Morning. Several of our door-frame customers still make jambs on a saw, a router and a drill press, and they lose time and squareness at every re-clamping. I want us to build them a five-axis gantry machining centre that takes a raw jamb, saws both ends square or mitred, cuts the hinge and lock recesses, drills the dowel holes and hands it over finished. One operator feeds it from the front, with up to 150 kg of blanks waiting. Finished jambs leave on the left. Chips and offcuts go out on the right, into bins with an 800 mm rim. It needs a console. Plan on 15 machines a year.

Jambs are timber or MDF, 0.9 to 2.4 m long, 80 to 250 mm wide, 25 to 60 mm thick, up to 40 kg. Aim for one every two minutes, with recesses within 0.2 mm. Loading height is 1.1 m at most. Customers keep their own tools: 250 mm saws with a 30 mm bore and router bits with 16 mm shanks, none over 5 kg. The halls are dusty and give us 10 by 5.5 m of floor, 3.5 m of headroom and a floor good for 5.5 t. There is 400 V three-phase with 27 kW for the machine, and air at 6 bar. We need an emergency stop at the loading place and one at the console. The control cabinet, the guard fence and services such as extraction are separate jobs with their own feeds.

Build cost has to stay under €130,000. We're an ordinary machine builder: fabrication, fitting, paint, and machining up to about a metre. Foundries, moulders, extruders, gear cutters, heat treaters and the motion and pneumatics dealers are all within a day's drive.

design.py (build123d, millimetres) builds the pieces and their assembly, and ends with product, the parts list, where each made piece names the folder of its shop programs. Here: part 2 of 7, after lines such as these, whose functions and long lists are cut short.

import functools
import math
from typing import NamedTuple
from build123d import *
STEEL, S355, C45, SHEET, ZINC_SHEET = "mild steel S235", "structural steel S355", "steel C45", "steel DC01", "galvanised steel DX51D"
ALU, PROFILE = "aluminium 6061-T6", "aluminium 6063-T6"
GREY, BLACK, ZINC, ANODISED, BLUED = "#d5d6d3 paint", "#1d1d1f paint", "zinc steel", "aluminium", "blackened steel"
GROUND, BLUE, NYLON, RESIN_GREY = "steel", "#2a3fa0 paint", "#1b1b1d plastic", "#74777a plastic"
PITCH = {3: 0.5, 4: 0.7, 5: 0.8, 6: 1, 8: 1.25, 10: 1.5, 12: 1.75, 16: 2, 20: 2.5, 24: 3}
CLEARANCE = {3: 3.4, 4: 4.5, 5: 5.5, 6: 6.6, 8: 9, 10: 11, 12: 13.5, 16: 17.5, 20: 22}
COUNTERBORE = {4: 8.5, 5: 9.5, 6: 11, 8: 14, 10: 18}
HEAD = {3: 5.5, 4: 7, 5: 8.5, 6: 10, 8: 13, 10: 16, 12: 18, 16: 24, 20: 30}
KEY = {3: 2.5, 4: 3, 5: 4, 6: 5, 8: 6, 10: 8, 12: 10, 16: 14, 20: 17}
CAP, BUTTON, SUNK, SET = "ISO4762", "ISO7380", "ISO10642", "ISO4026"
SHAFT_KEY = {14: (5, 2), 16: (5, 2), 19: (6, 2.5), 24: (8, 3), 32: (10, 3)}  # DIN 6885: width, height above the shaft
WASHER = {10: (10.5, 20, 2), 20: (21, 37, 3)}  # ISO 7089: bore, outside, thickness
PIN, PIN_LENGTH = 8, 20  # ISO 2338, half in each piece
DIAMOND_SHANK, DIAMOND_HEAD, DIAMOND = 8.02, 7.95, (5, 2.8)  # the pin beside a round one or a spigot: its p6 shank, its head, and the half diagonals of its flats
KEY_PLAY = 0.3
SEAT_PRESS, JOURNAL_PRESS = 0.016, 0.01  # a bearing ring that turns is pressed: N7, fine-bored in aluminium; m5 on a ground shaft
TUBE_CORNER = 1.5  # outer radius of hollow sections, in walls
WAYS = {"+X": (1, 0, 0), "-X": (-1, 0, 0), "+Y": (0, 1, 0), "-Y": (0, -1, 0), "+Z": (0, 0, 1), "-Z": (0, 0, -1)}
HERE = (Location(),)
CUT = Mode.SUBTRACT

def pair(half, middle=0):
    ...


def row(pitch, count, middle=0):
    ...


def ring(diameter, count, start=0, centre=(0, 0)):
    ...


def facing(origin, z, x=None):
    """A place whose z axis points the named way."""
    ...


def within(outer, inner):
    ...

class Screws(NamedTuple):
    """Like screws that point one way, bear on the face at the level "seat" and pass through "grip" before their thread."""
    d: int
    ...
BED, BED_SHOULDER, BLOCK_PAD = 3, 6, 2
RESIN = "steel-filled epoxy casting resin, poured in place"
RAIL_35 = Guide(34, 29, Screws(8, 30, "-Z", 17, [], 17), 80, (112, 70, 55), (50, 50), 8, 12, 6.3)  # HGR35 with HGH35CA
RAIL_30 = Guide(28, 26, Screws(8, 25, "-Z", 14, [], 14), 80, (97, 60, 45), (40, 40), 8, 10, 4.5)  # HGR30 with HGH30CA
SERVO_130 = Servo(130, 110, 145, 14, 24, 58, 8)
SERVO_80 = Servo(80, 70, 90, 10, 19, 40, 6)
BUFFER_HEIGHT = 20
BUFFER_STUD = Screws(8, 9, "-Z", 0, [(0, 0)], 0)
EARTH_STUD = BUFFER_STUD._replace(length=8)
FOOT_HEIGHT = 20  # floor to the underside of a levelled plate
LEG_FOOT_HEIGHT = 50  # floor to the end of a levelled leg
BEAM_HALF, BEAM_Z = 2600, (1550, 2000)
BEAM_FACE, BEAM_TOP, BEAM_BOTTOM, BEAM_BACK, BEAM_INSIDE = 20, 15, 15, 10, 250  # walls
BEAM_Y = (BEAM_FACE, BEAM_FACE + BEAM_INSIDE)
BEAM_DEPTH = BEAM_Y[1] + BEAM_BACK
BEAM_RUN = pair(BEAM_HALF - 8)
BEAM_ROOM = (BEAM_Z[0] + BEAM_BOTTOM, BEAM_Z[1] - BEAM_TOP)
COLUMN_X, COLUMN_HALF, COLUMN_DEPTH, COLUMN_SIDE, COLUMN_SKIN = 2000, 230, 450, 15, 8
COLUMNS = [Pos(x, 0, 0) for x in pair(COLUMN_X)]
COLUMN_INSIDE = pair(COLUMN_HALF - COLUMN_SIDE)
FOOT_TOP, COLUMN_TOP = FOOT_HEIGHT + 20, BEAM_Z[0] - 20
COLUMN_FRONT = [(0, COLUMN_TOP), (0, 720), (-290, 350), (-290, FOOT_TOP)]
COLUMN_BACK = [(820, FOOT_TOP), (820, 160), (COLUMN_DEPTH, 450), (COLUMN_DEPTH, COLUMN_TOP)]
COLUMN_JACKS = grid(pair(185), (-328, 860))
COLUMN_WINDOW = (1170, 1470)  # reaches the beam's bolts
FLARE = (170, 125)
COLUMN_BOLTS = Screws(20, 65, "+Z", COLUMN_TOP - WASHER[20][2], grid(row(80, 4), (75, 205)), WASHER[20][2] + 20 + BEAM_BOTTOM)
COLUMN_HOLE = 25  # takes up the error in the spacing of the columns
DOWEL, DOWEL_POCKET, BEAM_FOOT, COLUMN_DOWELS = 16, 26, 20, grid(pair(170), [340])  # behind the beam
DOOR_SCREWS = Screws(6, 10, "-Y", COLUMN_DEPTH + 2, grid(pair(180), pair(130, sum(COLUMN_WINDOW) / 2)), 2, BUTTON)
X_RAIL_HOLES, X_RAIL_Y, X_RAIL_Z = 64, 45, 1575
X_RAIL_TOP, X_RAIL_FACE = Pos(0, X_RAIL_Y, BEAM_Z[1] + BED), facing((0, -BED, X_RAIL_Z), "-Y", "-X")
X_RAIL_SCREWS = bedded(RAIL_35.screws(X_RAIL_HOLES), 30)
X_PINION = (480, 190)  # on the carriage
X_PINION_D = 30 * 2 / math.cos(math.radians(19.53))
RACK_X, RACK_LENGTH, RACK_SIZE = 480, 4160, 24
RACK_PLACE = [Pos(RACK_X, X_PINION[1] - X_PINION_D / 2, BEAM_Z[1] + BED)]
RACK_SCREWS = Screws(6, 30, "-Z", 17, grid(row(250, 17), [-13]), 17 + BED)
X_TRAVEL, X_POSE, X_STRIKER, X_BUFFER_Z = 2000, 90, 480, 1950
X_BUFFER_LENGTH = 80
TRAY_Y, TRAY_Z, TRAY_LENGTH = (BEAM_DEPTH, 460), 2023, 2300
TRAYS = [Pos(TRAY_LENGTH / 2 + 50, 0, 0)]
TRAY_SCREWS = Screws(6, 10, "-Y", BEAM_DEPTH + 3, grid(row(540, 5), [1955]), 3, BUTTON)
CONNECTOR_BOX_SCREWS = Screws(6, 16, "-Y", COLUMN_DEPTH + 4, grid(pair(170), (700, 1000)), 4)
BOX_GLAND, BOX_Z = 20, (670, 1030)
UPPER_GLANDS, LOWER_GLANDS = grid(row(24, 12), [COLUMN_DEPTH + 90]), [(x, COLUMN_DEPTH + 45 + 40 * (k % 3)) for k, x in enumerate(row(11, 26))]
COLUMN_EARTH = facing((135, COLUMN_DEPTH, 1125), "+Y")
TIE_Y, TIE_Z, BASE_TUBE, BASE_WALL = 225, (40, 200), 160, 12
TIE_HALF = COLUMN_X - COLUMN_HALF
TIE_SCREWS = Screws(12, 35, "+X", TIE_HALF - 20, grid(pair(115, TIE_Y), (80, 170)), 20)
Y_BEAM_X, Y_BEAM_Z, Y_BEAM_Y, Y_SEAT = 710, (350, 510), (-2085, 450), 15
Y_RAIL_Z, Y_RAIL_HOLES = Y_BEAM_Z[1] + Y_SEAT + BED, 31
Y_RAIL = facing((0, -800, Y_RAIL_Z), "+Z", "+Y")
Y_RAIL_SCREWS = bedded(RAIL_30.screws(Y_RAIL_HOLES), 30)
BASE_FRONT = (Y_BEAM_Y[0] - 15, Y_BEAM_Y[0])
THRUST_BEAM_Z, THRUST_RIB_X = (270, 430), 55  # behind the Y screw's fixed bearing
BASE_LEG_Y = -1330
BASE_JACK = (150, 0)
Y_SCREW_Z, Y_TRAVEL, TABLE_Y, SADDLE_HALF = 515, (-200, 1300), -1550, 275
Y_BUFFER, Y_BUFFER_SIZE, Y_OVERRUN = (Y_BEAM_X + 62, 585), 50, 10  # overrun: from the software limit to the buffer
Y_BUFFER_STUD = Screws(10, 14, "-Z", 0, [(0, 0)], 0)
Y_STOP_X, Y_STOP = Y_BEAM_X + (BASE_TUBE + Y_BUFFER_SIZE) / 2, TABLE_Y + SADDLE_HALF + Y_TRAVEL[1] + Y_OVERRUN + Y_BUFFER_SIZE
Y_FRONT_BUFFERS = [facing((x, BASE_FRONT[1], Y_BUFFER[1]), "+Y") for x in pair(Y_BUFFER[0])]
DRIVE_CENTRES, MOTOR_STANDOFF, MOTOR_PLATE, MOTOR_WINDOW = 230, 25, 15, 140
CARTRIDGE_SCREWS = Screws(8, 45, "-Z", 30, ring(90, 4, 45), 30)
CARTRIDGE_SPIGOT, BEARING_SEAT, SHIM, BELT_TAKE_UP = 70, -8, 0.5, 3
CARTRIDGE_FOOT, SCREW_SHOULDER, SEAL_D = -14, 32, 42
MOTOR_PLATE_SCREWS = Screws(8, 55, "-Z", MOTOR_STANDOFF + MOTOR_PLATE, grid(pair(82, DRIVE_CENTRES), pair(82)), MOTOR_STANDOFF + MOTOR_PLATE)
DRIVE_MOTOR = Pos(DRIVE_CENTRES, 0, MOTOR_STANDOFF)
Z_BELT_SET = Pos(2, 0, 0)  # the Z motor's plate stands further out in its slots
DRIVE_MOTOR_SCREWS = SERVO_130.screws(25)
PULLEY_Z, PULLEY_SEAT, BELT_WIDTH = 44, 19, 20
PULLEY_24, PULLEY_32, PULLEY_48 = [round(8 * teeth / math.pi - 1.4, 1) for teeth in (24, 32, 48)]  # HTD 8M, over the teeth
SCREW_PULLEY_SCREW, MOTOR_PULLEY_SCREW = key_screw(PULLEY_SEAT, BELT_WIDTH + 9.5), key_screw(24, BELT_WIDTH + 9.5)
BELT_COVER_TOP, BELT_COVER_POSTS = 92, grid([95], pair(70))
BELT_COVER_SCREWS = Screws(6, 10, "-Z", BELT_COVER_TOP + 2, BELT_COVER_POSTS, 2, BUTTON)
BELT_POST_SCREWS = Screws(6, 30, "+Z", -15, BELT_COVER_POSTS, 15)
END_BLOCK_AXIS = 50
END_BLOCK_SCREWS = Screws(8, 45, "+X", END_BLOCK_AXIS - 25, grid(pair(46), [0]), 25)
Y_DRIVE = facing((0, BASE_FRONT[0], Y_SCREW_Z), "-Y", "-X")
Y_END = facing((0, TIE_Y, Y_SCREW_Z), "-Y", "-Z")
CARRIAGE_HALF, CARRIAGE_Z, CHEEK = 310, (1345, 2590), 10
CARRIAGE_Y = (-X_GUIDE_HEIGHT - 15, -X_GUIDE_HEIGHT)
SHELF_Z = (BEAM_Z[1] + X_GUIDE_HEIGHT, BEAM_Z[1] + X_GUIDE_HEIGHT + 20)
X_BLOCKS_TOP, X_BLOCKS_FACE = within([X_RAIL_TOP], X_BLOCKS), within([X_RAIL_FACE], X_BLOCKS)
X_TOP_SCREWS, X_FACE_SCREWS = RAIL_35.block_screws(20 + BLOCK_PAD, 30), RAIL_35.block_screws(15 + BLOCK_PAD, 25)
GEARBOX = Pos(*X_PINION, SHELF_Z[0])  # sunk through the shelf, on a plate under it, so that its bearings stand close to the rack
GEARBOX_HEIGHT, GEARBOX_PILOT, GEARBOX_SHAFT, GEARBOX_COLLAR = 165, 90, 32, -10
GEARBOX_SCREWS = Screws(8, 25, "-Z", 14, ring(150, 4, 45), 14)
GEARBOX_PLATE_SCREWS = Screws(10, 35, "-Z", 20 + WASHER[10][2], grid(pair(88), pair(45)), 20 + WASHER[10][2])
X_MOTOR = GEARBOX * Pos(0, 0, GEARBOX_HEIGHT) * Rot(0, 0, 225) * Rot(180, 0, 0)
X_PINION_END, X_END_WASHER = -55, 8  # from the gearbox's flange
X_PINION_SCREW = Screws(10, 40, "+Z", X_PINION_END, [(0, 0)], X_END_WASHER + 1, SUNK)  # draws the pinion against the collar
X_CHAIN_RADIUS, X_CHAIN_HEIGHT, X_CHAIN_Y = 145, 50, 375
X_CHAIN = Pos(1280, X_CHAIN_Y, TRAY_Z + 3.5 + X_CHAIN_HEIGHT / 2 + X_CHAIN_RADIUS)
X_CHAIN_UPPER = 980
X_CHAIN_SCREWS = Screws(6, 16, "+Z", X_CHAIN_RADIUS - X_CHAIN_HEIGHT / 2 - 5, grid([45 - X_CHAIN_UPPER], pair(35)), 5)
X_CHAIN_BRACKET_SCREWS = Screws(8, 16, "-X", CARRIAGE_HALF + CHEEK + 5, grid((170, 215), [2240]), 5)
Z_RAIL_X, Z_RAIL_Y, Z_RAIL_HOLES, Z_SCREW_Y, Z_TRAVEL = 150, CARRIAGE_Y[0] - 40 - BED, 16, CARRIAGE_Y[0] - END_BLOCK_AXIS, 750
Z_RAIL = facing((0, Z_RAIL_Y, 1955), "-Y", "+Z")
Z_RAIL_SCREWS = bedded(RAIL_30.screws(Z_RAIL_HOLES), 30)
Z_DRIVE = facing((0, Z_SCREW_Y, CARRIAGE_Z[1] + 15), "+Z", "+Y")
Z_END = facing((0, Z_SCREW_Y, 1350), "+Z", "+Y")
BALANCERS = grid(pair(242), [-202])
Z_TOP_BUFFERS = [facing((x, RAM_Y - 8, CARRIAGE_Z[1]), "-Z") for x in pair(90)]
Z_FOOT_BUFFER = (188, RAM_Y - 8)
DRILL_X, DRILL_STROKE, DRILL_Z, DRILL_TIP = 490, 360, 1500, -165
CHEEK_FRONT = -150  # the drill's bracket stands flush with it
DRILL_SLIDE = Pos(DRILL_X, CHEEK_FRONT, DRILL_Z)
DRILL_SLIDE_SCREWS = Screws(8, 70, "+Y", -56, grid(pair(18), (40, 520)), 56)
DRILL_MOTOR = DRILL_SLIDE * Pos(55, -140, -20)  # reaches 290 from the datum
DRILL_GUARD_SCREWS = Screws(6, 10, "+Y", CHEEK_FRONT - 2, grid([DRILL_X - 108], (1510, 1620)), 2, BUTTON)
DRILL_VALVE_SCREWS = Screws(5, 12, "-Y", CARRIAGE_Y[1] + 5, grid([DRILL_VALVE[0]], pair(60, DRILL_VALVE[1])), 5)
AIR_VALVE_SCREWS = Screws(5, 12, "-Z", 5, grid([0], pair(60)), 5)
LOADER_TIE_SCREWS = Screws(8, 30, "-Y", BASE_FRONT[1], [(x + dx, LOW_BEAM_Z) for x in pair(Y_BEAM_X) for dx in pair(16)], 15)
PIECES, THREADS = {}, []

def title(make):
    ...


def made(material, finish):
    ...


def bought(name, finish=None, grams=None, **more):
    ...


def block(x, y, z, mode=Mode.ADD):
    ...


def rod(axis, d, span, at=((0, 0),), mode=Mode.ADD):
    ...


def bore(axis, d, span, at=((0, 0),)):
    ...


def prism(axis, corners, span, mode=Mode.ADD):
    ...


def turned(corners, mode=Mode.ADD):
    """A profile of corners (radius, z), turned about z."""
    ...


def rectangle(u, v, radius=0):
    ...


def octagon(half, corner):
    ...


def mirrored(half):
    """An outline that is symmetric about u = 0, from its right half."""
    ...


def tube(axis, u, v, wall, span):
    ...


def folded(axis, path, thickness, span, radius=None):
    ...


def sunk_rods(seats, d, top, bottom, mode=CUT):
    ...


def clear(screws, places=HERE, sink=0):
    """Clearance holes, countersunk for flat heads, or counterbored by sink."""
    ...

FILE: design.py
def slotted(screws, play, turn=0):
    """Slots for a take-up, with play each way."""
    with BuildSketch(*map(Plane, screws.seats()), mode=Mode.PRIVATE) as sketch:
        SlotCenterToCenter(2 * play, CLEARANCE[screws.d], rotation=turn)
    extrude(sketch.sketch, screws.grip, dir=WAYS[screws.way], mode=CUT)


def thread(seats, d, top, bottom, male=False, pitch=None):
    THREADS.extend({"male": male, "d": d, "pitch": pitch or PITCH[d], "from": tuple((s * Pos(0, 0, top)).position), "to": tuple((s * Pos(0, 0, bottom)).position)} for s in seats)


def tap(screws, places=HERE, through=0):
    """Tapped holes: through a wall of that thickness, or blind, two pitches past the screw and drilled two more."""
    seats, pitch = screws.seats(places), PITCH[screws.d]
    end = screws.grip + through if through else screws.length + 2 * pitch
    sunk_rods(seats, screws.d, -screws.grip, -end)
    if not through:
        sunk_rods(seats, round(screws.d - pitch + 0.01, 1), -end, -end - 2 * pitch)
    thread(seats, screws.d, -screws.grip, -end)


def stud(d, top, bottom, pitch=None):
    rod("Z", d, (bottom, top))
    thread(HERE, d, top, bottom, True, pitch)


def pin_holes(places, way):
    """Blind reamed holes for pins, from the joint's face along +z (1) or -z (-1) of their places."""
    for d, depth in ((PIN, PIN_LENGTH / 2 + 1), (PIN - 0.2, PIN_LENGTH / 2 + 3)):
        sunk_rods(places, d, max(0, way * depth), min(0, way * depth))


def key_on(d, span):
    """The key that a bought shaft comes with, on its +x side."""
    width, proud = SHAFT_KEY[d]
    block((0, d / 2 + proud), pair(width / 2), span)


def keyed_bore(d, span):
    width, proud = SHAFT_KEY[d]
    bore("Z", d, span)
    block((0, d / 2 + proud + KEY_PLAY), pair(width / 2), span, CUT)


def tap_hub(screw, radius):
    tap(screw._replace(seat=radius), through=radius - screw.seat + screw.length)


def round_wheels(wheels, extra):
    """The outline that lies round two wheels (u, v, radius), grown by extra."""
    (ua, va, ra), (ub, vb, rb) = wheels
    line, spread = math.atan2(vb - va, ub - ua), math.acos((ra - rb) / math.dist((ua, va), (ub, vb)))
    on = lambda u, v, r, t: (u + (r + extra) * math.cos(line + t), v + (r + extra) * math.sin(line + t))
    with BuildSketch(mode=Mode.PRIVATE) as sketch:
        with BuildLine():
            ThreePointArc(*[on(ua, va, ra, t) for t in (spread, math.pi, -spread)])
            Line(on(ua, va, ra, -spread), on(ub, vb, rb, -spread))
            ThreePointArc(*[on(ub, vb, rb, t) for t in (-spread, 0, spread)])
            Line(on(ub, vb, rb, spread), on(ua, va, ra, spread))
        make_face()
    return sketch.sketch


# ---- Standard parts and catalogue units


@functools.cache
def screw_shape(kind, d, length):
    """A socket screw that bears on z = 0 and points to -z."""
    r, tip = d / 2, min(0.6, d / 10)
    head = {CAP: [(r, 0), (HEAD[d] / 2, 0), (HEAD[d] / 2, 0.9 * d), (HEAD[d] / 2 - 0.1 * d, d), (0, d)],
            BUTTON: [(r, 0), (0.875 * d, 0), (0.875 * d, 0.1 * d), (0.7 * d, 0.36 * d), (0.4 * d, 0.55 * d), (0, 0.55 * d)],
            SUNK: [(r, -0.62 * d), (1.12 * d, 0), (0, 0)],
            SET: [(r, 0), (0, 0)]}[kind]
    top, key = head[-1][1], KEY[d] if kind == CAP else 0.55 * d
    with BuildPart() as part:
        turned([(0, -length), (r - tip, -length), (r, tip - length), *head])
        prism("Z", ring(key / math.cos(math.pi / 6), 6), (top - 0.45 * d, top), CUT)
    return part.part


def rail(guide, count):
    half, screws = guide.width / 2, guide.screws(count)
    waist = [(half, 0), (half, 0.3 * guide.height), (0.75 * half, 0.42 * guide.height), (0.75 * half, 0.6 * guide.height), (half, 0.72 * guide.height), (half, guide.height - 1), (half - 1, guide.height)]
    with BuildPart() as part:
        prism("X", mirrored(waist), pair(guide.pitch * (count - 1) / 2 + 30))
        bore("Z", screws.d + 1, (0, screws.seat), screws.at)  # HGR rails: 6 for M5, 7 for M6, 9 for M8
        bore("Z", COUNTERBORE[screws.d], (screws.seat, guide.height), screws.at)
    return part.part


def guide_block(guide):
    (length, width, height), half, low = guide.block, guide.width / 2 + 0.05, 0.22 * guide.height
    race = [(half, 0), (half, 0.3 * guide.height), (0.75 * half + 0.05, 0.42 * guide.height), (0.75 * half + 0.05, 0.6 * guide.height), (half, 0.72 * guide.height), (half, guide.height + 0.05)]
    with BuildPart() as part:
        block(pair(0.36 * length), pair(width / 2), (low, height))
        block(pair(length / 2), pair(width / 2 - 1), (low, height - 2))  # end caps with their wipers
        prism("X", mirrored(race), pair(length), CUT)
        tap(guide.block_screws(0, guide.thread_depth - 2 * PITCH[guide.thread]))
    return part.part


def resin_bed(length, across, shoulder, screws):
    """Lies under z = 0. What it carries is pushed against the shoulder on its -y side."""
    near, far = across
    with BuildPart() as part:
        prism("X", [(near - BED_SHOULDER, -BED), (far, -BED), (far, 0), (near, 0), (near, shoulder), (near - BED_SHOULDER, shoulder)], pair(length / 2 - 6))
        bore("Z", CLEARANCE[screws.d], (-BED, 0), screws.at)
    return part.part


def rail_bed(guide, count):
    return resin_bed(guide.pitch * (count - 1) + 60, (-guide.width / 2, guide.width / 2 + BED_SHOULDER), round(guide.height / 8), guide.screws(count))


def block_pad(guide):
    length, width, height = guide.block
    with BuildPart() as part:
        block(pair(0.36 * length), pair(width / 2), (height, height + BLOCK_PAD))
        clear(guide.block_screws(BLOCK_PAD, 0))
    return part.part


def plain_ring(inside, outside, span):
    with BuildPart() as part:
        rod("Z", outside, span)
        bore("Z", inside, span)
    return part.part


@bought("ISO7089 M10")
def make_washer():
    return plain_ring(*WASHER[10][:2], (0, WASHER[10][2]))


@bought("ISO7089 M20")
def make_column_washer():
    return plain_ring(*WASHER[20][:2], (0, WASHER[20][2]))


def dowel(d, length):
    r, lead = (d + JOURNAL_PRESS) / 2, d / 10  # m6
    with BuildPart() as part:
        turned([(0, 0), (d / 2 - lead, 0), (r, lead), (r, length - lead), (d / 2 - lead, length), (0, length)])
    return part.part


@bought(f"ISO2338 {PIN}x{PIN_LENGTH}")
def make_pin():
    return dowel(PIN, PIN_LENGTH)


@bought(f"diamond dowel pin {PIN} x {PIN_LENGTH}, hardened and ground, shank p6", GROUND, 6)
def make_diamond_pin():
    """Its head bears on two lands, on x, and has play along y, toward the round pin or the spigot."""
    (across, along), head, shank, half, lead = DIAMOND, DIAMOND_HEAD / 2, DIAMOND_SHANK / 2, PIN_LENGTH / 2, PIN / 10
    with BuildPart() as part:
        turned([(0, 0), (head - lead, 0), (head, lead), (head, half), (0, half)])
        prism("Z", [(across, 0), (0, along), (-across, 0), (0, -along)], (0, half), Mode.INTERSECT)
        turned([(0, half), (shank, half), (shank, PIN_LENGTH - lead), (PIN / 2 - lead, PIN_LENGTH), (0, PIN_LENGTH)])
    return part.part


@bought("5/2 solenoid valve 24 V with flow controls, outlet manifold and switch inputs", "#8fa0c8 plastic", 420)
def make_air_valve():
    with BuildPart() as part:
        block(pair(10), pair(70), (0, AIR_VALVE_SCREWS.seat))
        block(pair(28), pair(50), (0, 40))
        clear(AIR_VALVE_SCREWS)
    return part.part


def rotor_profile(size, length, play):
    return [(0, -0.75 * length - play), (size.square / 4 + play, -0.75 * length - play), (size.square / 4 + play, play - 0.2 * length),
            (size.shaft / 2 + play, play - 0.2 * length), (size.shaft / 2 + play, size.shaft_length), (0, size.shaft_length)]


def servo(size, length):
    half = size.square / 2
    with BuildPart() as part:
        prism("Z", octagon(half, half / 9), (-size.flange, 0))
        rod("Z", size.spigot - 0.04, (0, 3))
        prism("Z", octagon(half - 2, 0.6 * half), (-0.82 * length, -size.flange))
        rod("Z", 0.7 * size.square, (-length, -0.82 * length))  # encoder cap
        rod("Y", half / 2.6, (0, half - 2), [(0, -0.91 * length)])  # one socket for power, brake and encoder
        turned(rotor_profile(size, length, 0.05), CUT)
        clear(size.screws(0))
    return part.part


def servo_shaft(size, length):
    with BuildPart() as part:
        turned(rotor_profile(size, length, 0))
        key_on(size.shaft, (8, size.shaft_length - 2))
    return part.part


def bearing_ring(inside, outside, width):
    with BuildPart() as part:
        a, b = inside / 2, outside / 2
        turned([(a + 0.3, 0), (b - 0.3, 0), (b, 0.3), (b, width - 0.3), (b - 0.3, width), (a + 0.3, width), (a, width - 0.3), (a, 0.3)])
    return part.part


def belt_pulley(pitch_d, shaft, width, screw):
    """A toothed pulley on z = 0, drawn at the belt's inner face, with a flange at each side and a hub for its set screw."""
    r, hub = pitch_d / 2, screw.seat
    with BuildPart() as part:
        turned([(0, 0), (r + 3, 0), (r + 3, 1.5), (r, 1.5), (r, width + 2.5), (r + 3, width + 2.5), (r + 3, width + 4), (hub, width + 4), (hub, width + 15), (0, width + 15)])
        keyed_bore(shaft, (0, width + 15))
        tap_hub(screw, hub)
    return part.part


def belt_loop(wheels, thickness, span):
    with BuildPart() as part:
        extrude(round_wheels(wheels, thickness).moved(Pos(0, 0, span[0])), span[1] - span[0], dir=(0, 0, 1))
        extrude(round_wheels(wheels, 0).moved(Pos(0, 0, span[0])), span[1] - span[0], dir=(0, 0, 1), mode=CUT)
    return part.part


def energy_chain(radius, height, width, upper, lower, pitch, screws):
    """A cable chain that bends about the y axis on its +x side; its runs reach back to -upper and -lower."""
    def loop(half):
        far, near = radius + half, radius - half
        return [(-lower, -far), (far, -far, far - 0.5), (far, far, far - 0.5), (-upper, far), (-upper, near), (near, near, near - 0.5), (near, -near, near - 0.5), (-lower, -near)]
    bend = round(math.pi * radius / pitch)
    links = [Pos(-pitch * (k + 0.5), 0, side * radius) for side, run in ((1, upper), (-1, lower)) for k in range(int(run / pitch) - 1)]
    links += [Rot(0, 180 * (k + 0.5) / bend, 0) * Pos(0, 0, radius) for k in range(bend)]
    wall = height / 9
    with BuildPart() as part:
        prism("Y", loop(height / 2), pair(width / 2))
        prism("Y", loop(height / 2 - wall), pair(width / 2 - wall), CUT)
        with Locations(*links):
            Box(0.55 * pitch, width - 2 * wall, 1.3 * height, mode=CUT)
        with Locations(*within(links, [Pos(0, side * width / 2, 0) for side in (-1, 1)])):
            Box(2, wall, 1.3 * height, mode=CUT)
        sunk_rods(screws.seats(), 14, -screws.grip, -screws.grip - 12, Mode.ADD)  # end bracket
        tap(screws, through=12)
    return part.part


@bought("polyurethane buffer 30 x 20 with M8 stud", "#1b1b1d rubber", 30)
def make_buffer():
    with BuildPart() as part:
        turned([(0, 0), (15, 0), (15, 6), (11, BUFFER_HEIGHT), (0, BUFFER_HEIGHT)])
        stud(BUFFER_STUD.d, 0, -BUFFER_STUD.length)
    return part.part


def ring_nut(d, outside, height, pitch=1.5):
    with BuildPart() as part:
        prism("Z", ring(outside, 6), (-height, 0))
        bore("Z", d, (-height, 0))
        thread(HERE, d, 0, -height, pitch=pitch)
    return part.part


def levelling_foot(d, pad, height):
    with BuildPart() as part:
        turned([(0, 0), (pad / 2, 0), (pad / 2, 6), (0.7 * d, 0.7 * height), (0, 0.7 * height)])
        stud(d, height + 2 * d, 0.7 * height)
    return part.part


@bought("levelling screw M24 with steel pad", ZINC, 600)
def make_levelling_screw():
    return levelling_foot(24, 70, FOOT_HEIGHT)


@bought("levelling foot M16", NYLON, 220)
def make_levelling_foot():
    return levelling_foot(16, 70, LEG_FOOT_HEIGHT)


@bought("steel levelling foot M16 with floor lug and wedge anchor M12", ZINC, 650)
def make_anchored_foot():
    """Drawn without the part of the anchor that is in the floor."""
    with BuildPart() as part:
        prism("Z", rectangle(pair(35), (-35, 90), 30), (0, 6))
        turned([(0, 6), (30, 6), (11, 0.7 * LEG_FOOT_HEIGHT), (0, 0.7 * LEG_FOOT_HEIGHT)])
        stud(16, LEG_FOOT_HEIGHT + 32, 0.7 * LEG_FOOT_HEIGHT)
        prism("Z", ring(21, 6, 0, (0, 62)), (6, 17))
        rod("Z", 12, (17, 24), [(0, 62)])
    return part.part


# ---- Assembly: each copy is listed once, with its body, its joins and the way it comes in

ORDER, JOINS, BODIES, COPIES = [], [], {"frame": []}, {}


def touch(a, b):
    boxes = a.bounding_box(optimal=False), b.bounding_box(optimal=False)
    apart = any(low > high + 1 for one, other in (boxes, boxes[::-1]) for low, high in zip(one.min, other.max))
    return not apart and a.distance_to(b) < 0.2


class Unit:
    """Pieces that share an origin, at one place or several. With "aside" they are built as a group, which then comes in from "way"."""

    def __init__(self, body, frames=HERE, aside=None, into=None, way="+Z", travel=300, path=None):
        self.body, self.frames, self.aside, self.into, self.route = body, list(frames), aside, into, (way, travel, path)
        self.groups, self.last = {}, {}

    def steps(self, i):
        outer = self.into.steps(i * len(self.into.frames) // len(self.frames)) if self.into else ORDER
        if self.aside and i not in self.groups:
            name = f"{self.aside} {i + 1}" if len(self.frames) > 1 else self.aside
            self.groups[i] = []
            outer += [{"group": name, "steps": self.groups[i]}, self.step(["@" + name], self.frames[i], *self.route)]
        return self.groups[i] if self.aside else outer

    @staticmethod
    def step(names, frame, way, travel, path):
        turn = lambda v: [round(c, 6) for c in (frame * Pos(*v)).position - frame.position]
        if way in (None, "poured"):
            return {"put": names, "in_place": way or "wound"}
        return {"put": names, "path": [turn(move) for move in path]} if path else {"put": names, "from": turn(WAYS.get(way, way)), "travel": travel}

    def add(self, name, shape, places, way, travel, path=None, body=None, only=None, together=False, under=None, **joins):
        """body: a name, or a function of the frame's and the place's number. together: in one step with the piece before.
        under: guide blocks that are slid aside for the screws beneath them.
        joins: weld, press, glue or rests = the kinds of piece that this one is joined to where it touches them."""
        placed, body = [], body or self.body
        for i, frame in enumerate(self.frames):
            if only is not None and i not in only:
                continue
            copies = {}
            for k, place in enumerate(places):
                copy = f"{name}-{len(COPIES.setdefault(name, {})) + 1}"
                copies[copy] = COPIES[name][copy] = shape.moved(frame * place)
                BODIES.setdefault(body(i + 1, k + 1) if callable(body) else body.format(i + 1, k + 1), []).append(copy)
                for how, kinds in joins.items():
                    JOINS.extend([copy, other, how] for kind in kinds for other, solid in COPIES.get(kind, {}).items() if other != copy and touch(solid, copies[copy]))
            placed += copies.values()
            steps = self.steps(i)
            if together:
                self.last[i]["put"] += copies
            elif under:
                blocks, shift = COPIES[under[0]], under[1]
                covered = [c for c in copies if any((copies[c].location.position - b.location.position).length < 70 for b in blocks.values())]
                near = [b for b in blocks if any((copies[c].location.position - blocks[b].location.position).length < 70 for c in covered)]
                steps.append(self.step([c for c in copies if c not in covered], frame, way, travel, path))
                steps.append({**self.step(covered, frame, way, travel, path), "aside": {b: list(shift) for b in near}})
            else:
                self.last[i] = self.step(list(copies), frame, way, travel, path)
                steps.append(self.last[i])
        return placed

    def put(self, make, places=HERE, way="+Z", travel=150, **more):
        return self.add(title(make), make(), places, way, travel, **more)

    def screw(self, screws, places=HERE, **more):
        PIECES[screws.name] = {"bought": f"{screws.kind} M{screws.d}x{screws.length}"}
        seats = screws.seats(places)
        out = tuple((seats[0] * Pos(0, 0, 1)).position - seats[0].position)
        return self.add(screws.name, screw_shape(screws.kind, screws.d, screws.length), seats, out, screws.length + 2, **more)


# ---- Portal


@made(S355, GREY)
def make_beam_face():
    with BuildPart() as part:
        block(BEAM_RUN, (0, BEAM_FACE), BEAM_Z)
        tap(X_RAIL_SCREWS, [X_RAIL_FACE], BEAM_FACE)
    return part.part


@made(S355, GREY)
def make_beam_top():
    with BuildPart() as part:
        block(BEAM_RUN, BEAM_Y, (BEAM_ROOM[1], BEAM_Z[1]))
        tap(X_RAIL_SCREWS, [X_RAIL_TOP], BEAM_TOP)
        tap(RACK_SCREWS, RACK_PLACE, BEAM_TOP)
    return part.part


@made(S355, GREY)
def make_beam_bottom():
    with BuildPart() as part:
        block(BEAM_RUN, BEAM_Y, (BEAM_Z[0], BEAM_ROOM[0]))
        clear(COLUMN_BOLTS, COLUMNS)
    return part.part


@made(S355, GREY)
def make_beam_back():
    with BuildPart() as part:
        block(BEAM_RUN, (BEAM_Y[1], BEAM_DEPTH), BEAM_Z)
        tap(TRAY_SCREWS, TRAYS, BEAM_BACK)
    return part.part


@made(STEEL, GREY)
def make_beam_diaphragm():
    with BuildPart() as part:
        prism("X", [(u + sum(BEAM_Y) / 2, v) for u, v in mirrored([(BEAM_INSIDE / 2 - 45, BEAM_ROOM[0]), (BEAM_INSIDE / 2, BEAM_ROOM[0] + 45), (BEAM_INSIDE / 2, BEAM_ROOM[1] - 45), (BEAM_INSIDE / 2 - 45, BEAM_ROOM[1])])], pair(4))
        prism("X", rectangle(pair(65, sum(BEAM_Y) / 2), pair(140, sum(BEAM_ROOM) / 2), 50), pair(4), CUT)
    return part.part


@made(STEEL, GREY)
def make_beam_nut_plate():
    with BuildPart() as part:
        prism("Z", rectangle(pair(200), pair(105, sum(BEAM_Y) / 2), 15), (BEAM_ROOM[0], BEAM_ROOM[0] + 25))
        tap(COLUMN_BOLTS, through=25)
    return part.part


@made(STEEL, GREY)
def make_beam_foot():
    """Its wide holes take the column's dowels as the beam is lowered, and are filled from above once it is squared."""
    span, back = (BEAM_Z[0], BEAM_Z[0] + BEAM_FOOT), COLUMN_DOWELS[0][1] + 45
    with BuildPart() as part:
        prism("Z", mirrored([(215, BEAM_DEPTH), (215, back, 20)]), span)
        bore("Z", DOWEL_POCKET, span, COLUMN_DOWELS)
    return part.part


@made(STEEL, GREY)
def make_beam_cap():
    with BuildPart() as part:
        prism("X", rectangle((0, BEAM_DEPTH), BEAM_Z, 6), pair(4))
    return part.part


@made(STEEL, GREY)
def make_x_stop():
    with BuildPart() as part:
        prism("X", [(0, -30), (-48, -22, 8), (-48, 22, 8), (0, 30)], pair(10))
        tap(Screws(10, 18, "+X", -10, [(-26, 0)], 0), through=20)
    return part.part


@bought("polyurethane cone buffer 44 x 80 with M10 stud", "#1b1b1d rubber", 130)
def make_x_buffer():
    with BuildPart() as part:
        turned([(0, 0), (22, 0), (22, 25), (10, X_BUFFER_LENGTH), (0, X_BUFFER_LENGTH)])
        stud(10, 0, -16)
    return part.part


@made(STEEL, GREY)
def make_column_foot():
    with BuildPart() as part:
        prism("Z", rectangle(pair(COLUMN_HALF), (-360, 895), 15), (FOOT_HEIGHT, FOOT_TOP))
        prism("Z", rectangle(pair(170), (-230, 760), 40), (FOOT_HEIGHT, FOOT_TOP), CUT)
        bore("Z", 24, (FOOT_HEIGHT, FOOT_TOP), COLUMN_JACKS)
    return part.part


@made(STEEL, GREY)
def make_column_side():
    """Lies about x = 0; either side takes the base's screws."""
    with BuildPart() as part:
        prism("X", [(*p, 16 * (k in (2, 5))) for k, p in enumerate(COLUMN_FRONT + COLUMN_BACK)], pair(COLUMN_SIDE / 2))
        bore("X", TIE_SCREWS.d, pair(COLUMN_SIDE / 2), TIE_SCREWS.at)
    return part.part


@made(STEEL, GREY)
def make_column_front():
    with BuildPart() as part:
        folded("X", COLUMN_FRONT, COLUMN_SKIN, COLUMN_INSIDE)
    return part.part


@made(STEEL, GREY)
def make_column_back():
    with BuildPart() as part:
        folded("X", COLUMN_BACK, COLUMN_SKIN, COLUMN_INSIDE)
        prism("Y", rectangle(pair(160), COLUMN_WINDOW, 20), pair(20, COLUMN_DEPTH), CUT)
        tap(DOOR_SCREWS, through=COLUMN_SKIN)
        tap(CONNECTOR_BOX_SCREWS, through=COLUMN_SKIN)
        tap(EARTH_STUD, [COLUMN_EARTH], COLUMN_SKIN)
    return part.part


@made(STEEL, GREY)
def make_column_rib():
    with BuildPart() as part:
        prism("Z", rectangle(COLUMN_INSIDE, (COLUMN_SKIN, COLUMN_DEPTH - COLUMN_SKIN), 20), pair(4))
        prism("Z", rectangle(pair(140), pair(140, COLUMN_DEPTH / 2), 60), pair(4), CUT)
    return part.part


@made(STEEL, GREY)
def make_column_head():
    """Reaches over the flare on its +x side; turned over for the other column."""
    reach = COLUMN_HALF + FLARE[0]
    with BuildPart() as part:
        prism("Z", [(-COLUMN_HALF, 0), (reach, 0), (reach, COLUMN_DEPTH), (-COLUMN_HALF, COLUMN_DEPTH)], pair(10))
        bore("Z", COLUMN_HOLE, pair(10), COLUMN_BOLTS.at)
        bore("Z", DOWEL, pair(10), COLUMN_DOWELS)
    return part.part


@made(STEEL, GREY)
def make_flare_gusset():
    with BuildPart() as part:
        prism("Y", [(0, 0), (FLARE[0], 0), (FLARE[0], -4), (4, -FLARE[1]), (0, -FLARE[1])], pair(COLUMN_SKIN / 2))
    return part.part


@made(STEEL, GREY)
def make_flare_plate():
    with BuildPart() as part:
        block(pair(math.hypot(*FLARE) / 2 - 10), pair(COLUMN_DEPTH / 2 - COLUMN_SKIN), (0, 4))
    return part.part


@made(SHEET, GREY)
def make_column_door():
    with BuildPart() as part:
        prism("Y", rectangle(pair(195), pair(170, sum(COLUMN_WINDOW) / 2), 10), (COLUMN_DEPTH, DOOR_SCREWS.seat))
        clear(DOOR_SCREWS)
    return part.part


@bought("ISO2338 16x40")
def make_column_dowel():
    return dowel(DOWEL, 40)


@bought(RESIN, RESIN_GREY, 11, material="resin")
def make_dowel_potting():
    return plain_ring(DOWEL + JOURNAL_PRESS, DOWEL_POCKET, (0, BEAM_FOOT))


X_GUIDE, X_RACK = "linear guide HGH35, 5100 long, blocks with double scrapers and oil cartridges", "rack set, module 2 helical, 30-tooth pinion"


@bought(X_GUIDE, GROUND, round(5100 * RAIL_35.kg_a_metre))
def make_x_rail():
    return rail(RAIL_35, X_RAIL_HOLES)


@bought(X_GUIDE, GROUND, 1450)
def make_x_block():
    return guide_block(RAIL_35)


@bought(RESIN, RESIN_GREY, 1300, material="resin")
def make_x_rail_bed():
    return rail_bed(RAIL_35, X_RAIL_HOLES)


@bought(RESIN, RESIN_GREY, 17, material="resin")
def make_x_block_pad():
    return block_pad(RAIL_35)


def rack(length, width, height, screws):
    """Drawn up to its pitch line, which lies on y = 0."""
    with BuildPart() as part:
        block(pair(length / 2), (-width, -0.2), (0, height))
        clear(screws, sink=height - screws.seat)
    return part.part


def pinion(d, shaft, width, hub, span):
    """Its hub bears on the collar of the gearbox's shaft, at the top of the span."""
    rod("Z", d, (span[0], span[0] + width))
    rod("Z", hub, span)
    keyed_bore(shaft, span)


@bought(X_RACK, BLUED, 17000)
def make_x_rack():
    return rack(RACK_LENGTH, RACK_SIZE, RACK_SIZE, RACK_SCREWS)


@bought(RESIN, RESIN_GREY, 700, material="resin")
def make_x_rack_bed():
    return resin_bed(RACK_LENGTH, (-RACK_SIZE, -2), 4, RACK_SCREWS)


@made(SHEET, GREY)
def make_chain_tray():
    with BuildPart() as part:
        folded("X", [(TRAY_Y[0] + 3, 1930), (TRAY_Y[0] + 3, TRAY_Z), (TRAY_Y[1], TRAY_Z), (TRAY_Y[1], TRAY_Z + 25)], 3, pair(TRAY_LENGTH / 2))
        clear(TRAY_SCREWS)
    return part.part


@bought("connector box 300 x 360 with heavy-duty plugs, cable glands, terminals, coolant couplings with flow switch, air service unit and fieldbus coupler", GREY, 14000)
def make_connector_box():
    with BuildPart() as part:
        prism("Y", rectangle(pair(185), BOX_Z, 8), (COLUMN_DEPTH, CONNECTOR_BOX_SCREWS.seat))
        prism("Y", rectangle(pair(150), BOX_Z, 8), (COLUMN_DEPTH, COLUMN_DEPTH + 150))
        rod("Z", 22, (BOX_Z[1], BOX_Z[1] + BOX_GLAND), UPPER_GLANDS)
        rod("Z", 22, (BOX_Z[0] - BOX_GLAND, BOX_Z[0]), LOWER_GLANDS)
        for x in row(90, 3):
            block(pair(25, x), (COLUMN_DEPTH + 150, COLUMN_DEPTH + 180), (700, 810))  # sockets for the cabinet's cables and the chiller's hoses
        clear(CONNECTOR_BOX_SCREWS)
    return part.part


@bought("earth stud M8 with toothed washer, ring lug and nut", "brass", 35)
def make_earth_stud():
    with BuildPart() as part:
        prism("Z", ring(15, 6), (0, 6))
        rod("Z", 17, (6, 10))
        prism("Z", ring(15, 6), (10, 16))
        rod("Z", EARTH_STUD.d, (16, 20))
        stud(EARTH_STUD.d, 0, -EARTH_STUD.length)
    return part.part


# ---- Base


@made(STEEL, GREY)
def make_base_tie():
    with BuildPart() as part:
        tube("X", pair(BASE_TUBE / 2, TIE_Y), TIE_Z, BASE_WALL, pair(TIE_SCREWS.seat))
    return part.part


@made(STEEL, GREY)
def make_tie_flange():
    with BuildPart() as part:
        prism("X", rectangle(pair(140, TIE_Y), (TIE_Z[0] - 12, TIE_Z[1] + 15), 10), (TIE_SCREWS.seat, TIE_HALF))
        bore("X", 60, (TIE_SCREWS.seat, TIE_HALF), [(TIE_Y, sum(TIE_Z) / 2)])
        clear(TIE_SCREWS)
    return part.part


@made(STEEL, GREY)
def make_y_beam():
    with BuildPart() as part:
        tube("Y", pair(BASE_TUBE / 2), Y_BEAM_Z, BASE_WALL, Y_BEAM_Y)
    return part.part


@made(STEEL, GREY)
def make_y_rail_seat():
    with BuildPart() as part:
        block(pair(30), (Y_BEAM_Y[0] + 5, Y_BEAM_Y[1] - 10), (Y_BEAM_Z[1], Y_BEAM_Z[1] + Y_SEAT))
        tap(Y_RAIL_SCREWS, [Y_RAIL], Y_SEAT)
    return part.part


@made(STEEL, GREY)
def make_y_beam_cap():
    with BuildPart() as part:
        prism("Y", rectangle(pair(BASE_TUBE / 2), Y_BEAM_Z, TUBE_CORNER * BASE_WALL), (Y_BEAM_Y[1], Y_BEAM_Y[1] + 5))
        bore("Y", 30, (Y_BEAM_Y[1], Y_BEAM_Y[1] + 5), [(0, sum(Y_BEAM_Z) / 2)])
    return part.part


def base_post(y, bottom):
    with BuildPart() as part:
        tube("Z", pair(70), pair(70, y), BASE_WALL, (bottom, Y_BEAM_Z[0]))
        bore("X", 10.5, (50, 80), [(y, bottom + 60)])  # vent
    return part.part


@made(STEEL, GREY)
def make_base_leg():
    return base_post(BASE_LEG_Y, FOOT_TOP)


@made(STEEL, GREY)
def make_base_rear_post():
    return base_post(TIE_Y, TIE_Z[1])


@made(STEEL, GREY)
def make_base_cross_tube():
    with BuildPart() as part:
        tube("X", pair(50, BASE_LEG_Y), (180, 280), 6, pair(Y_BEAM_X - 70))
        bore("Z", 10.5, (170, 200), [(0, BASE_LEG_Y)])  # vent
    return part.part


@made(STEEL, GREY)
def make_thrust_beam():
    """Boxes the front plate between the Y beams: with its ribs it holds the Y screw's thrust at about 100 N a micron."""
    with BuildPart() as part:
        tube("X", (BASE_FRONT[1], BASE_FRONT[1] + BASE_TUBE), THRUST_BEAM_Z, BASE_WALL, pair(Y_BEAM_X - BASE_TUBE / 2))
    return part.part


@made(STEEL, GREY)
def make_thrust_rib():
    y, z = BASE_FRONT[1], THRUST_BEAM_Z[1]
    with BuildPart() as part:
        prism("X", [(y, z), (y + 140, z), (y + 140, z + 25, 10), (y + 35, Y_SCREW_Z + 50, 10), (y, Y_SCREW_Z + 50)], pair(10))
    return part.part


@made(STEEL, GREY)
def make_base_foot():
    with BuildPart() as part:
        prism("Z", rectangle((-85, 190), pair(85), 12), (FOOT_HEIGHT, FOOT_TOP))
        bore("Z", 24, (FOOT_HEIGHT, FOOT_TOP), [BASE_JACK])
    return part.part


def drive_openings(drive, plate):
    """What a plate needs to carry the bearing cartridge, the motor's spacers and the belt cover's posts."""
    sunk_rods([drive], CARTRIDGE_SPIGOT + 1, 0, -plate)
    with Locations(drive * Pos(DRIVE_CENTRES, 0, 0)):
        Box(MOTOR_WINDOW, MOTOR_WINDOW, 2 * plate, mode=CUT)
    tap(CARTRIDGE_SCREWS, [drive], plate)
    tap(MOTOR_PLATE_SCREWS, [drive], plate)
    clear(BELT_POST_SCREWS, [drive])


@made(STEEL, GREY)
def make_base_front():
    outer = Y_BEAM_X + BASE_TUBE / 2 + 15
    with BuildPart() as part:
        prism("Y", mirrored([(560, 150, 20), (Y_BEAM_X - 70, FOOT_TOP), (outer, FOOT_TOP), (outer, 612, 15), (680, 612, 15), (640, 560, 15), (420, 560, 15), (380, 612, 15)]), BASE_FRONT)
        for x in pair(Y_BEAM_X):
            prism("Y", rectangle(pair(28, x), (385, 485), 12), BASE_FRONT, CUT)
        drive_openings(Y_DRIVE, 15)
        tap(Y_BUFFER_STUD, Y_FRONT_BUFFERS, 15)
        clear(LOADER_TIE_SCREWS)
    return part.part

@made(STEEL, GREY)
def make_y_stop():
    """Welded along the outer side of a Y beam."""
    with BuildPart() as part:
        block(pair(Y_BUFFER_SIZE / 2), (Y_STOP, Y_STOP + 80), (Y_BEAM_Z[0] + 30, Y_BUFFER[1] + 27))
        tap(Y_BUFFER_STUD, [facing((0, Y_STOP, Y_BUFFER[1]), "-Y")])
    return part.part


@bought("cellular polyurethane buffer 50 x 50 with M10 stud, 150 J", "#c9a95a rubber", 110)
def make_y_buffer():
    r = Y_BUFFER_SIZE / 2
    with BuildPart() as part:
        turned([(0, 0), (r, 0), (r, Y_BUFFER_SIZE, 5), (0, Y_BUFFER_SIZE)])
        stud(Y_BUFFER_STUD.d, 0, -Y_BUFFER_STUD.length)
    return part.part


@made(STEEL, GREY)
def make_y_screw_post():
    with BuildPart() as part:
        block(pair(60), pair(12.5, TIE_Y), (TIE_Z[1], Y_SCREW_Z - END_BLOCK_AXIS))
        tap(END_BLOCK_SCREWS, [Y_END])
    return part.part


Y_GUIDE = "linear guide HGH30, 2460 long, blocks with double scrapers and oil cartridges"


@bought(Y_GUIDE, GROUND, round(2460 * RAIL_30.kg_a_metre))
def make_y_rail():
    return rail(RAIL_30, Y_RAIL_HOLES)


@bought(Y_GUIDE, GROUND, 880)
def make_y_block():
    return guide_block(RAIL_30)


@bought(RESIN, RESIN_GREY, 550, material="resin")
def make_y_rail_bed():
    return rail_bed(RAIL_30, Y_RAIL_HOLES)


@bought(RESIN, RESIN_GREY, 13, material="resin")
def make_block_pad():
    return block_pad(RAIL_30)


# ---- Ball screw drives

SERVO, BRAKE_SERVO = "AC servo motor 130, 10 Nm 3000 rpm 400 V, absolute encoder", "AC servo motor 130, 8 Nm 3000 rpm 400 V, 24 V brake, absolute encoder"
SMALL_SERVO = "AC servo motor 80, 3 Nm 3000 rpm 400 V, 24 V brake, absolute encoder"
SERVO_LENGTH, BRAKE_SERVO_LENGTH, SMALL_SERVO_LENGTH = 260, 290, 200


@bought(SERVO, BLACK, 10500)
def make_servo():
    return servo(SERVO_130, SERVO_LENGTH)


@bought(SERVO, GROUND, 3000)
def make_servo_shaft():
    return servo_shaft(SERVO_130, SERVO_LENGTH)


@bought(BRAKE_SERVO, BLACK, 11000)
def make_brake_servo():
    return servo(SERVO_130, BRAKE_SERVO_LENGTH)


@bought(BRAKE_SERVO, GROUND, 3000)
def make_brake_servo_shaft():
    return servo_shaft(SERVO_130, BRAKE_SERVO_LENGTH)


@bought(SMALL_SERVO, BLACK, 3300)
def make_small_servo():
    return servo(SERVO_80, SMALL_SERVO_LENGTH)


@bought(SMALL_SERVO, GROUND, 800)
def make_small_servo_shaft():
    return servo_shaft(SERVO_80, SMALL_SERVO_LENGTH)


def ball_screw(d, end):
    """With machined ends: the fixed journal, locknut thread and pulley seat above z = 0, the floating journal about z = end."""
    journal = (20 + JOURNAL_PRESS) / 2
    with BuildPart() as part:
        turned([(0, end - 10), (journal, end - 10), (journal, end + 7), (13, end + 7), (13, end + 16), (d / 2, end + 16), (d / 2, -20), (SCREW_SHOULDER / 2, -20), (SCREW_SHOULDER / 2, BEARING_SEAT), (12.5, BEARING_SEAT),
                (12.5, 22), (PULLEY_SEAT / 2, 22), (PULLEY_SEAT / 2, PULLEY_Z + 36), (0, PULLEY_Z + 36)])
        stud(25, PULLEY_Z, 22, 1.5)
        key_on(PULLEY_SEAT, (PULLEY_Z + 3, PULLEY_Z + 34))
    return part.part


def ball_nut(d, body, length, screws):
    with BuildPart() as part:
        rod("Z", body - 0.04, (-length, 0))
        rod("Z", body + 30, (0, screws.seat))
        block(pair(body / 2 + 6), pair(body), (-length, screws.seat), Mode.INTERSECT)
        bore("Z", d + 0.1, (-length, screws.seat))
        clear(screws)
    return part.part


def nut_housing(body, height, nut_screws, screws):
    """The nut's flange bears on z = 0; the foot lies at x = -height."""
    with BuildPart() as part:
        prism("Z", [(-height, -60), (-height + 30, -60), (body / 2 + 10, -body / 2 - 18, 6), (body / 2 + 10, body / 2 + 18, 6), (-height + 30, 60), (-height, 60)], (-60, 0))
        bore("Z", body, (-60, 0))
        tap(nut_screws)
        tap(screws)
    return part.part


@made(C45, BLUED)
def make_bearing_cartridge():
    r, top = CARTRIDGE_SPIGOT / 2, 22 - SHIM
    with BuildPart() as part:
        turned([(SEAL_D / 2, CARTRIDGE_FOOT + 0.5), (SEAL_D / 2 + 0.5, CARTRIDGE_FOOT), (r - 1, CARTRIDGE_FOOT), (r, CARTRIDGE_FOOT + 1), (r, 0),
                (55, 0), (55, top - 1), (54, top), (26.5, top), (26, top - 0.5), (26, BEARING_SEAT), (SEAL_D / 2, BEARING_SEAT)])
        clear(CARTRIDGE_SCREWS)
    return part.part


@bought("radial shaft seal 32 x 42 x 4, NBR on a steel case", "#1b1b1d rubber", 5)
def make_shaft_seal():
    """Keeps the chips out of the cartridge; its other side lies under the belt cover."""
    lip, case, z = SCREW_SHOULDER / 2, SEAL_D / 2 + 0.02, CARTRIDGE_FOOT + 1
    with BuildPart() as part:
        turned([(lip, z), (case, z), (case, z + 4), (case - 1.5, z + 4), (case - 1.5, z + 1.5), (lip, z + 1.5)])
    return part.part


@bought("laminated shim 110 x 53 x 0.5", GROUND, 28)
def make_cartridge_shim():
    """Peeled until the cap clamps the bearings' outer rings."""
    with BuildPart() as part:
        rod("Z", 110, (22 - SHIM, 22))
        bore("Z", 53, (22 - SHIM, 22))
        clear(CARTRIDGE_SCREWS)
    return part.part


@made(C45, BLUED)
def make_cartridge_cap():
    with BuildPart() as part:
        turned([(20, 22), (55, 22), (55, 29), (54, 30), (20, 30)])  # a gap of 1 round the locknut
        clear(CARTRIDGE_SCREWS)
    return part.part


@bought("angular-contact bearing 7205-2RS, sealed and greased for life", GROUND, 90)
def make_thrust_bearing_outer():
    return bearing_ring(33.7, 52, 15)


@bought("angular-contact bearing 7205-2RS, sealed and greased for life", GROUND, 40)
def make_thrust_bearing_inner():
    return bearing_ring(25, 33.6, 15)


@bought("BEARING 6204")
def make_end_bearing_outer():
    return bearing_ring(28.7, 47, 14)


@bought("BEARING 6204")
def make_end_bearing_inner():
    return bearing_ring(20, 28.6, 14)


@bought("precision locknut M25 x 1.5", BLUED, 70)
def make_locknut():
    with BuildPart() as part:
        turned([(12.5, 0), (16.5, 0), (16.5, 2), (19, 2), (19, 18), (12.5, 18)])
        with PolarLocations(19, 4):
            Box(4, 5, 40, mode=CUT)
        thread(HERE, 25, 18, 0, pitch=1.5)
    return part.part


@made(STEEL, BLUED)
def make_end_bearing_block():
    foot = END_BLOCK_SCREWS.seat
    with BuildPart() as part:
        prism("Z", [(END_BLOCK_AXIS, -58), (END_BLOCK_AXIS, 58), (foot, 58), (foot, 37.5, 2), (-37.5, 37.5, 20), (-37.5, -37.5, 20), (foot, -37.5, 2), (foot, -58)], pair(10))
        bore("Z", 47, (-8, 10))  # H7: the outer ring floats by 1 as the screw warms
        bore("Z", 42, pair(10))
        clear(END_BLOCK_SCREWS)
    return part.part


@made(ALU, ANODISED)
def make_motor_plate():
    span = (MOTOR_STANDOFF, MOTOR_STANDOFF + MOTOR_PLATE)
    with BuildPart() as part:
        prism("Z", rectangle(pair(96, DRIVE_CENTRES), pair(96), 14), span)
        bore("Z", SERVO_130.spigot, span, [(DRIVE_CENTRES, 0)])
        slotted(MOTOR_PLATE_SCREWS, BELT_TAKE_UP)
        tap(DRIVE_MOTOR_SCREWS, [DRIVE_MOTOR], MOTOR_PLATE)
    return part.part


@made(STEEL, ZINC)
def make_motor_spacer():
    with BuildPart() as part:
        rod("Z", 20, (0, MOTOR_STANDOFF))
        bore("Z", CLEARANCE[8], (0, MOTOR_STANDOFF))
    return part.part


@bought("toothed pulley HTD 24-8M-20, bore 24", BLUED, 450)
def make_y_motor_pulley():
    return belt_pulley(PULLEY_24, 24, BELT_WIDTH, MOTOR_PULLEY_SCREW)


@bought("toothed pulley HTD 48-8M-20, bore 19", BLUED, 1900)
def make_y_screw_pulley():
    return belt_pulley(PULLEY_48, PULLEY_SEAT, BELT_WIDTH, SCREW_PULLEY_SCREW)


@bought("toothed pulley HTD 32-8M-20, bore 24", BLUED, 850)
def make_z_motor_pulley():
    return belt_pulley(PULLEY_32, 24, BELT_WIDTH, MOTOR_PULLEY_SCREW)


@bought("toothed pulley HTD 32-8M-20, bore 19", BLUED, 880)
def make_z_screw_pulley():
    return belt_pulley(PULLEY_32, PULLEY_SEAT, BELT_WIDTH, SCREW_PULLEY_SCREW)


@bought("toothed belt HTD 752-8M-20", "#1b1b1d rubber", 90)
def make_y_belt():
    return belt_loop([(0, 0, PULLEY_48 / 2), (DRIVE_CENTRES, 0, PULLEY_24 / 2)], 2.6, (2, 2 + BELT_WIDTH))


@bought("toothed belt HTD 720-8M-20", "#1b1b1d rubber", 85)
def make_z_belt():
    return belt_loop([(0, 0, PULLEY_32 / 2), (DRIVE_CENTRES + Z_BELT_SET.position.X, 0, PULLEY_32 / 2)], 2.6, (2, 2 + BELT_WIDTH))


@made(ALU, ANODISED)
def make_cover_post():
    with BuildPart() as part:
        rod("Z", 16, (0, BELT_COVER_TOP))
        tap(BELT_COVER_SCREWS._replace(at=[(0, 0)]))
        tap(BELT_POST_SCREWS._replace(at=[(0, 0)]))
    return part.part


@made(SHEET, GREY)
def make_belt_cover_lid():
    with BuildPart() as part:
        prism("Z", [(-72, -45), (-20, -102), (332, -102), (332, 102), (-20, 102), (-72, 45)], (BELT_COVER_TOP, BELT_COVER_SCREWS.seat))
        clear(BELT_COVER_SCREWS)
    return part.part


@made(SHEET, GREY)
def make_belt_cover_skirt():
    """One half; the other is the same, turned over."""
    with BuildPart() as part:
        folded("Z", [(-72, 0), (-72, -45), (-20, -102), (332, -102), (332, 0)], 2, pair(BELT_COVER_TOP / 2 - 2))
    return part.part


# ---- Carriage


@made(STEEL, GREY)
def make_carriage_plate():
    with BuildPart() as part:
        block(pair(CARRIAGE_HALF), CARRIAGE_Y, (CARRIAGE_Z[0] - 15, CARRIAGE_Z[1]))
        clear(X_FACE_SCREWS, X_BLOCKS_FACE)
        tap(END_BLOCK_SCREWS, [Z_END], 15)
        tap(DRILL_VALVE_SCREWS)
    return part.part


@made(STEEL, GREY)
def make_carriage_shelf():
    with BuildPart() as part:
        prism("Z", [(-CARRIAGE_HALF - 20, CARRIAGE_Y[1]), (400, CARRIAGE_Y[1]), (X_PINION[0] + 120, 90, 20), (X_PINION[0] + 120, 285, 20), (-CARRIAGE_HALF - 20, 285, 10)], SHELF_Z)
        prism("Z", rectangle(pair(150), (0, 210), 30), SHELF_Z, CUT)
        prism("Z", rectangle(pair(69, X_PINION[0]), pair(69, X_PINION[1]), 10), SHELF_Z, CUT)
        clear(X_TOP_SCREWS, X_BLOCKS_TOP)
        sunk_rods(GEARBOX_PLATE_SCREWS.seats([GEARBOX]), CLEARANCE[12], 0, -GEARBOX_PLATE_SCREWS.grip)  # wide, to set the pinion's backlash
    return part.part


@made(STEEL, GREY)
def make_carriage_cheek():
    with BuildPart() as part:
        prism("X", [(CHEEK_FRONT, CARRIAGE_Z[0]), (CARRIAGE_Y[1], CARRIAGE_Z[0]), (CARRIAGE_Y[1], SHELF_Z[1]), (250, SHELF_Z[1]), (250, 2290, 20), (195, CARRIAGE_Z[1]), (CHEEK_FRONT, CARRIAGE_Z[1])], pair(CHEEK / 2))
        prism("X", rectangle((0, 130), (2330, 2500), 30), pair(CHEEK / 2), CUT)
        bore("X", X_CHAIN_BRACKET_SCREWS.d, pair(CHEEK / 2), X_CHAIN_BRACKET_SCREWS.at)
    return part.part


@made(STEEL, GREY)
def make_carriage_roof():
    with BuildPart() as part:
        prism("Z", mirrored([(110, -195, 15), (150, -150), (CARRIAGE_HALF + CHEEK, -150), (CARRIAGE_HALF + CHEEK, 210, 10)]), (CARRIAGE_Z[1], CARRIAGE_Z[1] + 15))
        drive_openings(Z_DRIVE, 15)
        tap(BUFFER_STUD, Z_TOP_BUFFERS, 15)
    return part.part


@made(STEEL, GREY)
def make_carriage_foot():
    """Holds the right balance rod; turned over for the left. Its front edge slants, to pass the saw when the head faces backward."""
    with BuildPart() as part:
        prism("Z", [(172, CARRIAGE_Y[0]), (172, -194, 15), (CARRIAGE_HALF - 20, -240, 20), (CARRIAGE_HALF + CHEEK, -150), (CARRIAGE_HALF + CHEEK, CARRIAGE_Y[0])], pair(7.5))
        bore("Z", CLEARANCE[16], pair(7.5), BALANCERS[1:])
        bore("Z", BUFFER_STUD.d, pair(7.5), [Z_FOOT_BUFFER])
    return part.part


@made(STEEL, GREY)
def make_z_rail_seat():
    with BuildPart() as part:
        block(pair(20), (Z_RAIL_Y + BED, CARRIAGE_Y[0]), (CARRIAGE_Z[0] - 15, CARRIAGE_Z[1]))
        tap(Z_RAIL_SCREWS, [Z_RAIL])
    return part.part


@made(STEEL, GREY)
def make_x_striker():
    with BuildPart() as part:
        block(pair(X_STRIKER), (CARRIAGE_Y[1], CARRIAGE_Y[1] + 40), pair(15, X_BUFFER_Z))
    return part.part


@made(STEEL, GREY)
def make_drill_bracket():
    with BuildPart() as part:
        prism("Y", [(CARRIAGE_HALF + CHEEK, 1440), (DRILL_X + 75, 1490, 15), (DRILL_X + 75, 2050, 15), (CARRIAGE_HALF + CHEEK, 2050)], (CHEEK_FRONT, CHEEK_FRONT + 15))
        tap(DRILL_SLIDE_SCREWS, [DRILL_SLIDE], 15)
        tap(DRILL_GUARD_SCREWS, through=15)
    return part.part


@made(SHEET, "#a9abac paint")
def make_drill_guard():
    left, right, front = DRILL_X - 82, DRILL_X + 115, DRILL_MOTOR.position.Y - 57
    with BuildPart() as part:
        folded("Z", [(left - 45, DRILL_GUARD_SCREWS.seat), (left, DRILL_GUARD_SCREWS.seat), (left, front + 130), (left + 82, front), (right, front), (right, front + 110)], 2, (1345, 1650))
        clear(DRILL_GUARD_SCREWS)
    return part.part


@made(STEEL, ZINC)
def make_gearbox_plate():
    with BuildPart() as part:
        prism("Z", rectangle(pair(105), pair(68), 12), (-15, 0))
        bore("Z", GEARBOX_PILOT, (-15, 0))
        tap(GEARBOX_PLATE_SCREWS, through=15)
        tap(GEARBOX_SCREWS, through=15)
    return part.part


X_GEARBOX = "planetary gearbox 115, 10:1, for rack drives: shaft 32 in taper-roller bearings, 9 kN radial"


@bought(X_GEARBOX, "#3a3a3c paint", 5200)
def make_gearbox():
    with BuildPart() as part:
        prism("Z", octagon(65, 6), (0, GEARBOX_SCREWS.seat))
        rod("Z", GEARBOX_PILOT - 0.04, (-8, 0))
        rod("Z", 110, (0, 110))
        prism("Z", [((u - v) / math.sqrt(2), (u + v) / math.sqrt(2)) for u, v in octagon(65, 7)], (110, GEARBOX_HEIGHT))
        turned([(0, -8), (20.05, -8), (20.05, 19.95), (40.05, 19.95), (40.05, 60.05), (22.55, 60.05), (22.55, 150), (20, 150), (20, GEARBOX_HEIGHT - 4), (55, GEARBOX_HEIGHT - 4), (55, GEARBOX_HEIGHT), (0, GEARBOX_HEIGHT)], CUT)
        clear(GEARBOX_SCREWS)
        tap(DRIVE_MOTOR_SCREWS, [GEARBOX.inverse() * X_MOTOR])
    return part.part


@bought(X_GEARBOX, GROUND, 1900)
def make_gearbox_output():
    r, end = GEARBOX_SHAFT / 2, X_PINION_END + X_PINION_SCREW.grip
    with BuildPart() as part:
        turned([(0, end), (r - 1, end), (r, end + 1), (r, GEARBOX_COLLAR), (20, GEARBOX_COLLAR), (20, 20), (40, 20), (40, 60), (0, 60)])
        key_on(GEARBOX_SHAFT, (end + 2, GEARBOX_COLLAR - 2))
        tap(X_PINION_SCREW)
    return part.part


@bought(X_GEARBOX, GROUND, 600)
def make_gearbox_input():
    with BuildPart() as part:
        rod("Z", 45, (60.1, 149.9))
        keyed_bore(24, (105, 150))
    return part.part


@bought(X_RACK, BLUED, 620)
def make_x_pinion():
    with BuildPart() as part:
        pinion(X_PINION_D, GEARBOX_SHAFT, 25, 54, (X_PINION_END, GEARBOX_COLLAR))
        bore("Z", 43, (X_PINION_END, X_PINION_END + X_END_WASHER))
    return part.part


@bought("shaft end washer 42 x 8 for a countersunk M10", BLUED, 75)
def make_x_end_washer():
    with BuildPart() as part:
        rod("Z", 42, (X_PINION_END, X_PINION_END + X_END_WASHER))
        clear(X_PINION_SCREW)
    return part.part


@bought("energy chain 50 x 150, radius 145", NYLON, 8000)
def make_x_chain():
    return energy_chain(X_CHAIN_RADIUS, X_CHAIN_HEIGHT, 150, X_CHAIN_UPPER, 1270, 91, X_CHAIN_SCREWS)


@made(STEEL, BLACK)
def make_x_chain_bracket():
    x, top = X_CHAIN_BRACKET_SCREWS.seat, X_CHAIN.position.Z + X_CHAIN_SCREWS.seat + 5
    with BuildPart() as part:
        folded("Y", [(x + 60, top), (x - 5, top), (x - 5, 2215)], 5, (150, X_CHAIN_Y + 65))
        clear(X_CHAIN_BRACKET_SCREWS)
        clear(X_CHAIN_SCREWS, [X_CHAIN])
    return part.part


Z_GUIDE, Z_BALL_SCREW = "linear guide HGH30, 1260 long, blocks with double scrapers and oil cartridges", "ball screw 32 x 10 with flange nut, wipers and oil cartridge, machined ends"


@bought(Z_GUIDE, GROUND, round(1260 * RAIL_30.kg_a_metre))
def make_z_rail():
    return rail(RAIL_30, Z_RAIL_HOLES)


@bought(Z_GUIDE, GROUND, 880)
def make_z_block():
    return guide_block(RAIL_30)


@bought(RESIN, RESIN_GREY, 280, material="resin")
def make_z_rail_bed():
    return rail_bed(RAIL_30, Z_RAIL_HOLES)


@bought(Z_BALL_SCREW, GROUND, 7600)
def make_z_screw():
    return ball_screw(32, Z_END.position.Z - Z_DRIVE.position.Z)
